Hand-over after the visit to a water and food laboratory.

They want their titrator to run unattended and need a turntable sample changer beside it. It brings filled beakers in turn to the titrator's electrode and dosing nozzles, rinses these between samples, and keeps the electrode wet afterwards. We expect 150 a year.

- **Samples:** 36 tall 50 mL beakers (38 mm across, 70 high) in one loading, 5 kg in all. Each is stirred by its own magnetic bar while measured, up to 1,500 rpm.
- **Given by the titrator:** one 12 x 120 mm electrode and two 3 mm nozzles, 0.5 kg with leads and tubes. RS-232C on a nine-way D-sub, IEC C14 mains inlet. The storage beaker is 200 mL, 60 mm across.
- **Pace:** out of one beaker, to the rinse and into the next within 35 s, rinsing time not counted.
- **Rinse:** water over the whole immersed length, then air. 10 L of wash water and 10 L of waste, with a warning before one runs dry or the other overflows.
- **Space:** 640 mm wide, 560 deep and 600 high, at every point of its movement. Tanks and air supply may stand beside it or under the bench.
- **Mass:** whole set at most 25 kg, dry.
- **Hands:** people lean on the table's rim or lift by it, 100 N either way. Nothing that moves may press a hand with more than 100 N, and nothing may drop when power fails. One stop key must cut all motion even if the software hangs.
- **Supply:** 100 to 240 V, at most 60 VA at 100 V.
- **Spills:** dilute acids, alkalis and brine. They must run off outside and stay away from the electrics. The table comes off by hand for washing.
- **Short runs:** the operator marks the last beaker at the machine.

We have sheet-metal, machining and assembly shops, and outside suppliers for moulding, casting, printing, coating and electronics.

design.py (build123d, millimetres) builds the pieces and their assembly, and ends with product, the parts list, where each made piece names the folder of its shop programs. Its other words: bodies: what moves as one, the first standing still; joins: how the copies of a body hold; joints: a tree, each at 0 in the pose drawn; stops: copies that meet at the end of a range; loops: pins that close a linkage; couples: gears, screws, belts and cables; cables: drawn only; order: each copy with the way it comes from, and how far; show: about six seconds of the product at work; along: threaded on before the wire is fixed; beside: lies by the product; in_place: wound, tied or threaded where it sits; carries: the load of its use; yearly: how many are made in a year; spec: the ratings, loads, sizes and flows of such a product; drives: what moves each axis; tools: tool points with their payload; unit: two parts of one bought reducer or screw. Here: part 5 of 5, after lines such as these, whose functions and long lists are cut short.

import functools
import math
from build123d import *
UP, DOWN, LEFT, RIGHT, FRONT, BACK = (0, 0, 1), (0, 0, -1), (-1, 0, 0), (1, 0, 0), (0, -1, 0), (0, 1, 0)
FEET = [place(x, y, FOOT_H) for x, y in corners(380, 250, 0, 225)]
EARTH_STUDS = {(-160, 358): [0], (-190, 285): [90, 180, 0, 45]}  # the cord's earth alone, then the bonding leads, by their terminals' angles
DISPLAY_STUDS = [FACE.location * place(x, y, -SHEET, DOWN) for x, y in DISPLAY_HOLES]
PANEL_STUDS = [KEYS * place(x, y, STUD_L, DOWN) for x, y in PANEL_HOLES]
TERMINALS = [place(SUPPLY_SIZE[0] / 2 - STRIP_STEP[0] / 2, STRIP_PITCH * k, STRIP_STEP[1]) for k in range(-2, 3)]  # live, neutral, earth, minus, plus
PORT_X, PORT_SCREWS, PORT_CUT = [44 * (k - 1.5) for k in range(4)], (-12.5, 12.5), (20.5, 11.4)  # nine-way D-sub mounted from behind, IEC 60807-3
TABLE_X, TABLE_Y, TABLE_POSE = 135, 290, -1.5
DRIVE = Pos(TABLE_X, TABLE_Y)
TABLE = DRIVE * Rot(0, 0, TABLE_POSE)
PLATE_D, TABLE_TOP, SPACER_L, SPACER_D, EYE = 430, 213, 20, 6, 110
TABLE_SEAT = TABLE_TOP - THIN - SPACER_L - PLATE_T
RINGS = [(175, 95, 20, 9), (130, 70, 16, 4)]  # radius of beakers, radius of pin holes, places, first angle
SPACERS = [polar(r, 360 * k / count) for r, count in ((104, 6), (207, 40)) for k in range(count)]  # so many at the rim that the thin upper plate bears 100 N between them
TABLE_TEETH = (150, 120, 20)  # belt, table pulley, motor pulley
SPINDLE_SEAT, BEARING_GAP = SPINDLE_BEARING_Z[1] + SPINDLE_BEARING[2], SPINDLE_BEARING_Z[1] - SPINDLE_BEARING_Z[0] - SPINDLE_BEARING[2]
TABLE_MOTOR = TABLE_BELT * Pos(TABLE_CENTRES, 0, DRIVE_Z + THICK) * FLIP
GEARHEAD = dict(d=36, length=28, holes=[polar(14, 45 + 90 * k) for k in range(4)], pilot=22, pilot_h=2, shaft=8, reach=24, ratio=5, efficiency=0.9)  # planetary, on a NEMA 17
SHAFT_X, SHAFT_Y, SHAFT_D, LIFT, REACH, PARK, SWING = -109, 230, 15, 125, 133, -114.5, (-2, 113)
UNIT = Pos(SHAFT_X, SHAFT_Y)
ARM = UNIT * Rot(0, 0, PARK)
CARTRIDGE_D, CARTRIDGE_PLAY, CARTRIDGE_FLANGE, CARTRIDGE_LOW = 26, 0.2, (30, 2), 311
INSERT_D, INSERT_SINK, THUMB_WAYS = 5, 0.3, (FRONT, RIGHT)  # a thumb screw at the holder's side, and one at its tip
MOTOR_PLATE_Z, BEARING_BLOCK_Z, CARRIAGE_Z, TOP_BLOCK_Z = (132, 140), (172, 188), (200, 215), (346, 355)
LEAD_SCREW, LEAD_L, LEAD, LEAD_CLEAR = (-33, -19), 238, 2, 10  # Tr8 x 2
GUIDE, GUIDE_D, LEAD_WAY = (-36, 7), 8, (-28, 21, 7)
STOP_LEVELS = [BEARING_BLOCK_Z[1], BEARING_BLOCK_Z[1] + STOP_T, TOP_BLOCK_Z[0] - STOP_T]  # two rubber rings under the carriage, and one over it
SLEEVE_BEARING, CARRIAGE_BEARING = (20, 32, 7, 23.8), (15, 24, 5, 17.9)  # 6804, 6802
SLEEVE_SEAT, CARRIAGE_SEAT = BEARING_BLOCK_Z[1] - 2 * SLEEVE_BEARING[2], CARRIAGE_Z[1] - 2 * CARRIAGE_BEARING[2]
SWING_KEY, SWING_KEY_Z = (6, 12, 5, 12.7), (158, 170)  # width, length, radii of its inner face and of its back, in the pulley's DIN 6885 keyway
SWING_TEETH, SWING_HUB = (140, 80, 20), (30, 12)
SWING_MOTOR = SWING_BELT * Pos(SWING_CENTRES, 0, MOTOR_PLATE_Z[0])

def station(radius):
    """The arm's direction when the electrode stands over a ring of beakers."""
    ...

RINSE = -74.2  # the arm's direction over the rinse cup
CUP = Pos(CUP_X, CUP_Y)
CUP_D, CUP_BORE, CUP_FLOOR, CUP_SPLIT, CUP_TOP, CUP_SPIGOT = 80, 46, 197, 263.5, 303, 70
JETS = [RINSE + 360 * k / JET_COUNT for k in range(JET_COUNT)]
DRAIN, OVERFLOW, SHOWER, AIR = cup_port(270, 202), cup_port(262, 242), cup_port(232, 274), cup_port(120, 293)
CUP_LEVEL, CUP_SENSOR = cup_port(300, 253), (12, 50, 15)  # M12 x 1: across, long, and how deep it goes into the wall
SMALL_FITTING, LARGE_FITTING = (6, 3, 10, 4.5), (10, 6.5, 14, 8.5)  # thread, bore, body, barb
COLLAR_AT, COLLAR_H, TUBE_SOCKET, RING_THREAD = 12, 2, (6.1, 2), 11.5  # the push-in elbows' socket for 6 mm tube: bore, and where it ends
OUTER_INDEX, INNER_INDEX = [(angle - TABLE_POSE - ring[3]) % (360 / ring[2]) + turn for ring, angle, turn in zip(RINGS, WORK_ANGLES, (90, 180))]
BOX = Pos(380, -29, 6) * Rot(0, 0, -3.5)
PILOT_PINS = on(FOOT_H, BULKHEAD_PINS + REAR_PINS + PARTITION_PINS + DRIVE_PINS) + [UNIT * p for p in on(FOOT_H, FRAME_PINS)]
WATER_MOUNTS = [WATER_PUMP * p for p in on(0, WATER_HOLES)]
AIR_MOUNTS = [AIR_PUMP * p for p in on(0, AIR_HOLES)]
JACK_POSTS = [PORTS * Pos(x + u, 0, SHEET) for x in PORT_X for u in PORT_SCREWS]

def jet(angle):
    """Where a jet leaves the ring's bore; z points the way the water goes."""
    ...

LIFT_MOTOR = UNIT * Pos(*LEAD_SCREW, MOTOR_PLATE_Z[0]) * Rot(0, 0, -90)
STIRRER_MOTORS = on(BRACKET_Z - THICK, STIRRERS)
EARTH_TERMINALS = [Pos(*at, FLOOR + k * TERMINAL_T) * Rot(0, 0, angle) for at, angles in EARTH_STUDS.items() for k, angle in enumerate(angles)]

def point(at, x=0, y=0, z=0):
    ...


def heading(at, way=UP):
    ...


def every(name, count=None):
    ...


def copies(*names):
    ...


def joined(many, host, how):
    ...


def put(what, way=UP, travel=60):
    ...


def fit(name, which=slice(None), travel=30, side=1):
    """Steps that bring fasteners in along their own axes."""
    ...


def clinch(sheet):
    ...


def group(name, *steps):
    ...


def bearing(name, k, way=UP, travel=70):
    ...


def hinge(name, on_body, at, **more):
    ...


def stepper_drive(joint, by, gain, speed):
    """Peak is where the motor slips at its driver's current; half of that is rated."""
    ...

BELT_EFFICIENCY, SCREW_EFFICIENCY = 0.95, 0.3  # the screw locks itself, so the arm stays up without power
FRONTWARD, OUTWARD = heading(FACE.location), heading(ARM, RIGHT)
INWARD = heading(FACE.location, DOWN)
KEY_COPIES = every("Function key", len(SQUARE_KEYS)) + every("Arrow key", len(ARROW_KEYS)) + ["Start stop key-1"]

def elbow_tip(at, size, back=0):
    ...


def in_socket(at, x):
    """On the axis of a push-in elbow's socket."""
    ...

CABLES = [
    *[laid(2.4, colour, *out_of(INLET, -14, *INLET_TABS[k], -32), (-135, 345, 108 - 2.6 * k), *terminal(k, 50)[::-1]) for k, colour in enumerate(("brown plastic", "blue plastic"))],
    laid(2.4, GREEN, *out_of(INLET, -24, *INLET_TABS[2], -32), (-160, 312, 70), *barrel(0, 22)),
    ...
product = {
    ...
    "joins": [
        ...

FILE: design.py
        *[[copy, host, "press"] for copy, host in zip(every("Frame dowel"), ["Motor plate-1"] * 2 + ["Bearing block-1"] * 2 + ["Top block-1"] * 2)],
        *joined(copies("Shaft bush", "Lead screw bush"), "Top block-1", "press"),  # sold oversize for H7, drawn as fitted
        *joined(every("Rubber stop", len(STOP_LEVELS)), "Guide rod-1", "press"), ["Collar seal-1", "Table deck-1", "glue"],  # the seal is self-adhesive, and stretched over the collar
        ["Lower trim-1", "Lower plate-1", "clamp"], ["Upper trim-1", "Upper plate-1", "clamp"], ["End pin-1", "Upper plate-1", "rests"], ["Pin magnet-1", "End pin-1", "glue"],
        *[[f"Rotor magnet-{k + 1}", f"Stirrer rotor-{k // 2 + 1}", "glue"] for k in range(4)],
        *[[copy, host, "glue"] for copy, host in zip(every("Lead clip", 3), copies("Arm hub", "Drive deck", "Frame back"))], *joined(every("Box foot"), "Box base-1", "glue"),
    ],
    "joints": [
        hinge("table", "base", point(DRIVE, z=SPINDLE_SEAT - 20)),
        {"name": "lift", "type": "slide", "on": "base", "moves": "carriage", "at": point(UNIT, *GUIDE, sum(CARRIAGE_Z) / 2), "axis": list(UP), "range": [0, LIFT]},
        # The lift's upper sensor lets the arm swing only with the lift up; nothing mechanical bars it
        {**hinge("swing", "carriage", point(UNIT, z=CARRIAGE_SEAT + CARRIAGE_BEARING[2]), range=list(SWING), after={"lift": LIFT}), "moves": "arm"},
        hinge("table rotor", "base", point(TABLE_MOTOR)), hinge("lead screw", "base", point(LIFT_MOTOR)),
        hinge("sleeve", "base", point(UNIT, z=SLEEVE_SEAT + SLEEVE_BEARING[2])), hinge("swing rotor", "base", point(UNIT * SWING_MOTOR)),
        hinge("outer stirrer", "base", point(STIRRER_MOTORS[0])), hinge("inner stirrer", "base", point(STIRRER_MOTORS[1])),
    ],
    "stops": [{"joint": "lift", "at": 0, "between": ["Carriage-1", "Rubber stop-2"]}, {"joint": "lift", "at": LIFT, "between": ["Carriage-1", "Rubber stop-3"]}],
    "loops": [{"type": "slot", "between": ["arm", "sleeve"], "at": point(ARM, -SWING_KEY[2] - 1, 0, sum(SWING_KEY_Z) / 2), "axis": OUTWARD, "along": list(UP)}],  # the key in the long keyway
    "couples": [
        {"follows": "table rotor", "drive": "table", "between": ["Table pinion-1", "Table pulley-1"], "belt": "Table belt-1"},
        {"follows": "swing rotor", "drive": "sleeve", "between": ["Swing pinion-1", "Swing pulley-1"], "belt": "Swing belt-1"},
        {"follows": "lead screw", "drive": "lift", "ratio": -360 / LEAD, "between": ["Lead screw-1", "Lead nut-1"], "unit": True},
    ],
    "drives": [
        stepper_drive("table", copies("Table motor", "Table motor shaft"), GEARHEAD["ratio"] * GEARHEAD["efficiency"] * BELT_EFFICIENCY * TABLE_TEETH[1] / TABLE_TEETH[2], 30),
        stepper_drive("lift", copies("Lift motor", "Lead screw"), SCREW_EFFICIENCY * math.tau * 1000 / LEAD, 20),
        stepper_drive("swing", copies("Swing motor", "Swing motor shaft"), BELT_EFFICIENCY * SWING_TEETH[1] / SWING_TEETH[2], 45),
        *[{"joint": f"{name} stirrer", "by": [f"Stirrer motor-{k}", f"Stirrer shaft-{k}"], "rated": 0.015, "peak": 0.03, "speed": 9000} for k, name in ((1, "outer"), (2, "inner"))],
    ],
    "tools": [{"on": "Cartridge-1", "at": point(ARM, REACH, 0, CARTRIDGE_LOW), "payload_kg": 0.5}],
    "carries": [{"on": ["Lower plate-1"], "newtons": 50}],
    "beside": ["Box base-1", "Tank-1", "Tank-2", "Serial plug-1", "Meter plug-1", "Pump plug-1", "Wall plug-1"],
    "cables": CABLES,
    # Service: the table belt (with its sensor out) and the main board come out at the right side; the supply's terminals and the swing belt are reached at the left side;
    #   the stirrers and the table motor's slide from under the table deck; water pump, keys and display behind the front covers; the rear board with the rear panel.
    #   A side panel slides out sideways once its side and ledge screws are out; for the right one the table is lifted off first.
    "order": [
        put("Pan-1"), *clinch("Pan"), *fit("Foot nut"), *fit("Standoff", side=-1), *fit("Earth stud", side=-1), put(every("Pilot pin", len(PILOT_PINS)), DOWN),
        put(every("Foot", len(FEET)), DOWN), *fit("Foot screw"), *map(put, every("Earth terminal", len(EARTH_TERMINALS))), put(every("Lock washer", len(EARTH_STUDS))), *fit("Earth nut"),
        put("Main board-1"), *fit("Main board screw"),
        group("spindle housing", put("Spindle housing-1"), bearing("Spindle", 1), put(["Outer spacer-1", "Inner spacer-1"], UP, 70), bearing("Spindle", 2), put("Housing circlip-1"),
              put("Spindle-1", UP, 110)),
        group("table pulley", put("Table pulley-1"), put("Home disc-1", DOWN), fit("Disc screw")),
        group("table motor", put(["Table motor-1", "Table motor shaft-1"]), put("Motor slide-1", DOWN), fit("Gearhead screw"), put("Table pinion-1", DOWN), fit("Table pinion set screw")),
        group("table drive", put("Drive deck-1"), clinch("Drive deck"), put("@spindle housing"), fit("Housing screw"), put("Pulley spacer-1", DOWN, 110), put("Table key-1", heading(TABLE, RIGHT), 70),
              {"put": ["@table pulley"], "path": [[0, 0, -36], [130, 0, 0]]}, fit("Spindle washer", travel=80), fit("Spindle nut", travel=80), put("@table motor"), fit("Table motor washer", travel=90),
              fit("Table motor screw", travel=90), {"put": ["Table belt-1"], "in_place": "wound"}, put("Table sensor-1", FRONT), fit("Table sensor screw"),
              put("Lead clip-2")),
        put("@table drive", UP, 120), *fit("Drive deck screw"),
        group("swing motor", put(["Swing motor-1", "Swing motor shaft-1"]), put("Swing pinion-1"), fit("Swing pinion set screw")),
        group("swing pulley", put("Swing pulley-1"), put("Swing flag-1"), fit("Swing flag screw")),
        group("swing head", put("Bearing block-1"), bearing("Sleeve", 1), bearing("Sleeve", 2), put("Sleeve cap-1"), fit("Sleeve cap screw"), put("Swing sleeve-1", DOWN), put("Sleeve circlip-1"),
              put("Swing key-1", heading(ARM, LEFT)), put("@swing pulley", DOWN), put("Sleeve circlip-2", DOWN)),
        group("carriage", put("Carriage-1"), bearing("Carriage", 1), bearing("Carriage", 2), put("Carriage cap-1"), fit("Carriage cap screw"), put("Lead nut-1", DOWN), fit("Lead nut screw"),
              put("Lift flag-1", BACK), fit("Lift flag screw"), put("Arm shaft-1", DOWN, 210), put("Shaft circlip-1", DOWN, 190), put("Shaft circlip-2", UP, 200)),
        group("top block", put("Top block-1"), put(copies("Shaft bush", "Lead screw bush"))),
        group("arm unit", put("Motor plate-1"), fit("Swing stop pin"), put(["Lift motor-1", "Lead screw-1"], DOWN, 260), fit("Lift motor screw"), put("@swing motor", DOWN), fit("Swing motor washer"),
              fit("Swing motor screw"), put(every("Swing sensor", 2)), fit("Swing sensor screw"), put(every("Post", 2), DOWN), fit("Post screw"),
              put("Frame back-1", BACK), fit("Frame dowel", slice(2)), fit("Frame screw", slice(2)), put("@swing head", UP, 230), fit("Frame dowel", slice(2, 4)), fit("Frame screw", slice(2, 4)),
              {"put": ["Swing belt-1"], "in_place": "wound"}, put(every("Lift sensor", 2), FRONT, 100), fit("Lift sensor screw"), put("Lead clip-3", FRONT, 30), put("Guide rod-1", UP, 200),
              fit("Guide set screw", slice(1)), put("Rubber stop-1", UP, 190), put("Rubber stop-2", UP, 190), put("@carriage", UP, 340), put("Rubber stop-3", UP, 80), put("@top block", UP, 70),
              fit("Frame dowel", slice(4, 6)), fit("Frame screw", slice(4, 6)), fit("Guide set screw", slice(1, 2)), put(copies("Wiper", "Screw wiper"))),
        group("outer rotor", put("Stirrer rotor-1"), fit("Rotor magnet", slice(2))), group("inner rotor", put("Stirrer rotor-2"), fit("Rotor magnet", slice(2, 4))),
        group("stirrers", put("Stirrer bracket-1"), put(["Stirrer motor-1", "Stirrer shaft-1"], DOWN, 140), put(["Stirrer motor-2", "Stirrer shaft-2"], DOWN, 140), fit("Stirrer screw"),
              put("@inner rotor"), fit("Rotor set screw", slice(1, 2)), put("@outer rotor"), fit("Rotor set screw", slice(1)), put(every("Pin sensor", 2)), fit("Upper sensor nut"), fit("Lower sensor nut")),
        group("partition", put("Partition-1"), clinch("Partition"), put(every("Grommet", 3), RIGHT), put("Power supply-1", LEFT), fit("Supply washer"), fit("Supply screw"),
              put(every("Supply terminal", len(TERMINALS)), LEFT), fit("Terminal screw"),
              put("@stirrers", RIGHT), fit("Bracket screw")),
        put("@partition", UP, 400), *fit("Partition screw"), put("@arm unit", UP, 400), *fit("Unit screw"),
        group("water pump", put("Water pump-1"), put("Check valve-1")),
        group("bulkhead", put("Bulkhead-1"), clinch("Bulkhead"), put(["Grommet-4", "Grommet-5"], FRONT),
              put(every("Water pump mount", len(WATER_MOUNTS)), FRONT), put("@water pump", FRONT), fit("Water pump nut")),
        {"put": ["@bulkhead"], "path": [[0, -22, 0], [0, 0, 200]]}, *fit("Bulkhead screw"),
        group("rear board", put("Rear board-1"), put(every("Port socket", len(PORT_X)), BACK)),
        group("rear panel", put("Rear panel-1"), clinch("Rear panel"), put("Earth tab-1", FRONT), put("Mains inlet-1", BACK), fit("Inlet screw"), put("@rear board", FRONT),
              put(every("Jack post", len(JACK_POSTS)), BACK), put(every("Level socket", 2) + every("Power socket", 2), FRONT), put(every("Socket nut", 2) + every("Power socket nut", 2), BACK),
              put("Air nipple-1", BACK), fit("Air port nut")),
        put("@rear panel", BACK), *fit("Rear screw"), put("Grommet-6", DOWN),
        group("drain pot", put("Drain pot-1"), put("Pot nipple-1"), put("Pot nipple-2")), put("@drain pot", FRONT), put("Waste elbow-1", DOWN),
        group("table deck", put("Table deck-1"), {"put": ["Table deck tape-1"], "in_place": "wound"}),
        group("cup deck", put("Cup deck-1"), put("Deck earth tab-1", DOWN), put(every("Beaker holder", 2)), fit("Beaker holder screw"), put("Gland seal-1"), fit("Tube gland"),
              put("Tube gland nut-1", DOWN), put("Column seal-1"), put("Cup deck tape-1", FRONT), put("Cup deck tape-2", BACK)),
        put("@table deck", UP, 240), put("@cup deck", UP, 240), *fit("Deck screw"),
        put("Collar seal-1"),
        group("column", put("Column-1"), put("Column back-1", BACK)), put("@column", UP, 230), *fit("Column screw"), put("Lift knob-1"), *fit("Lift knob screw"),
        group("rinse cup", put("Rinse cup-1"), put("Cup flange-1", DOWN), put("Gasket-1"), put("Rinse ring-1"), fit("Ring screw", travel=60),
              [put([f"Ring elbow-{k}", f"Release collar-{k}"], heading(at)) for k, at in ((1, SHOWER), (2, AIR))], put("Cup elbow-1", heading(DRAIN)), put("Cup elbow-2", heading(OVERFLOW)), put("Cup sensor-1", heading(CUP_LEVEL))),
        put("@rinse cup", UP, 230), *fit("Flange screw"),
        group("left cover", put("Left cover-1"), clinch("Left cover"), put("Left overlay-1", FRONTWARD), put("Cover tape-1", RIGHT)), put("@left cover", FRONT, 80), put("Hose seal-1", FRONT),
        group("keys", put("Panel board-1"), put(KEY_COPIES, FRONTWARD)),
        group("right cover", put("Right cover-1"), clinch("Right cover"), put(every("Weld bush", len(PANEL_STUDS)) + every("Display bush", len(DISPLAY_STUDS)), INWARD),
              put("Display overlay-1", FRONTWARD), put("Pane-1", INWARD), put("Display-1", INWARD), fit("Display screw"), put("@keys", INWARD), fit("Panel screw"),
              put("Key film-1", FRONTWARD), put("Keypad sheet-1", FRONTWARD), put("Right overlay-1", FRONTWARD)),  # the sheet is centred on the keys
        put("@right cover", FRONT, 80), *fit("Cover screw"),
        group("left side", put("Side panel-1"), clinch("Side panel"), put("Earth tab-2", RIGHT), put("Side seal-1")),
        group("right side", put("Right side panel-1"), clinch("Right side panel"), put("Side seal-2")),
        put("@left side", LEFT), put("@right side", RIGHT), *fit("Side screw"), *fit("Ledge screw"), put("Drip hood-1", BACK), *fit("Hood screw"),
        group("holder", put("Cartridge holder-1"), fit("Holder insert")),
        group("arm", put("Drop bar-1"), put("@holder", OUTWARD), fit("Holder screw"), put("Arm bar-1", heading(ARM, LEFT)), fit("Drop screw"), put("Arm hub-1", DOWN, 90), fit("Lap screw"),
              put("Clamp plate-1", UP, 80), put("Clamp screw-1", UP, 90), put("Lead clip-1")),
        group("cartridge", put("Cartridge-1"), put(copies("Electrode ring", "Nozzle ring"), DOWN), put("Retainer-1", DOWN), fit("Retainer screw")),
        put("@arm"), *fit("Tail set screw"), *fit("Arm set screw"), put("@cartridge"), *[put(copy, heading(ARM, way)) for copy, way in zip(every("Cartridge screw", 2), THUMB_WAYS)],
        group("hub", put("Table hub-1"), fit("Hub dowel")), put("@hub"), *fit("Hub screw"),
        group("table", put("Lower plate-1"), put("Table boss-1"), fit("Boss screw"), put(every("Table spacer", len(SPACERS))), fit("Lower plate screw"), put("Upper plate-1"), fit("Upper plate screw"),
              {"put": ["Lower trim-1"], "in_place": "wound"}, {"put": ["Upper trim-1"], "in_place": "wound"}),
        put("@table", UP, 240), put("Knob-1"), group("end pin", put("End pin-1"), fit("Pin magnet")), put("@end pin"), *fit("Chain screw"), put("Mains plug-1", BACK),
        group("pump box", put("Box base-1"), clinch("Box base"), fit("Box foot", side=-1), put("Intake-1", heading(BOX, FRONT)), put("Air nipple-2", heading(BOX, BACK)), fit("Box nut"), put("Air filter-1", heading(BOX, BACK)),
              fit("Gland"), put("Gland nut-1", heading(BOX, FRONT), 30), put(every("Air pump mount", len(AIR_MOUNTS)), UP, 110), fit("Air mount screw"), put("Air pump-1", UP, 110), fit("Air pump screw"),
              put("Box cover-1", UP, 110), fit("Box screw")),
        put("@pump box"),
        group("wash sensor", put("Tank disc-1"), put("Wash level switch-1", DOWN), put("Float nut-1")),
        group("waste sensor", put("Tank disc-2"), put("Waste level switch-1", DOWN), put("Float nut-2"), put("Tank nipple-1")),
        group("wash tank", put("Tank-1"), put("@wash sensor", UP, 300), put("Tank cap-1")), group("waste tank", put("Tank-2"), put("@waste sensor", UP, 100), put("Tank cap-2")),
        put("@wash tank"), put("@waste tank"), put(every("Level plug", 2), BACK), put(copies("Serial plug", "Meter plug", "Pump plug", "Wall plug")),
    ],
    "show": [
        {"move": {"lift": LIFT}, "seconds": 1},
        {"move": {"swing": station(RINGS[0][0]) - PARK, "table": OUTER_INDEX}, "seconds": 1},
        {"move": {"lift": 0}, "seconds": 0.8},
        {"move": {"outer stirrer": 1080}, "seconds": 0.5, "steady": True},
        {"move": {"lift": LIFT}, "seconds": 0.7},
        {"move": {"swing": station(RINGS[1][0]) - PARK, "table": INNER_INDEX}, "seconds": 1},
        {"move": {"lift": 0}, "seconds": 0.7},
        {"move": {"inner stirrer": 1080}, "seconds": 0.5, "steady": True},
        {"move": {"lift": LIFT}, "seconds": 0.7},
        {"move": {"swing": RINSE - PARK}, "seconds": 0.8},
        {"move": {"lift": 0}, "seconds": 0.7},
    ],
    "spec": {
        "grams": 21700,
        "volts": 100,
        "watts": 60,
        "loads": [{"on": "Lower plate-1", "newtons": 100, "way": list(way), "at": [TABLE_X + PLATE_D / 2 - 5, TABLE_Y, TABLE_SEAT]} for way in (UP, DOWN)],  # a hand on the table's rim
        "flows": [
            {"of": "water", "bar": 1, "in": in_socket(SHOWER, COLLAR_AT - 2), "out": point(CUP * jet(JETS[0]), z=-1), "bore": 1},
            {"of": "air", "bar": 0.3, "in": in_socket(AIR, COLLAR_AT - 2), "out": point(CUP * AIR, z=(CUP_BORE - CUP_D) / 2 + 2), "bore": 2.5},
            {"of": "water", "bar": 0, "in": point(CUP, z=CUP_TOP - 2), "out": elbow_tip(DRAIN, LARGE_FITTING, 2), "bore": 6},
        ],
    },
}
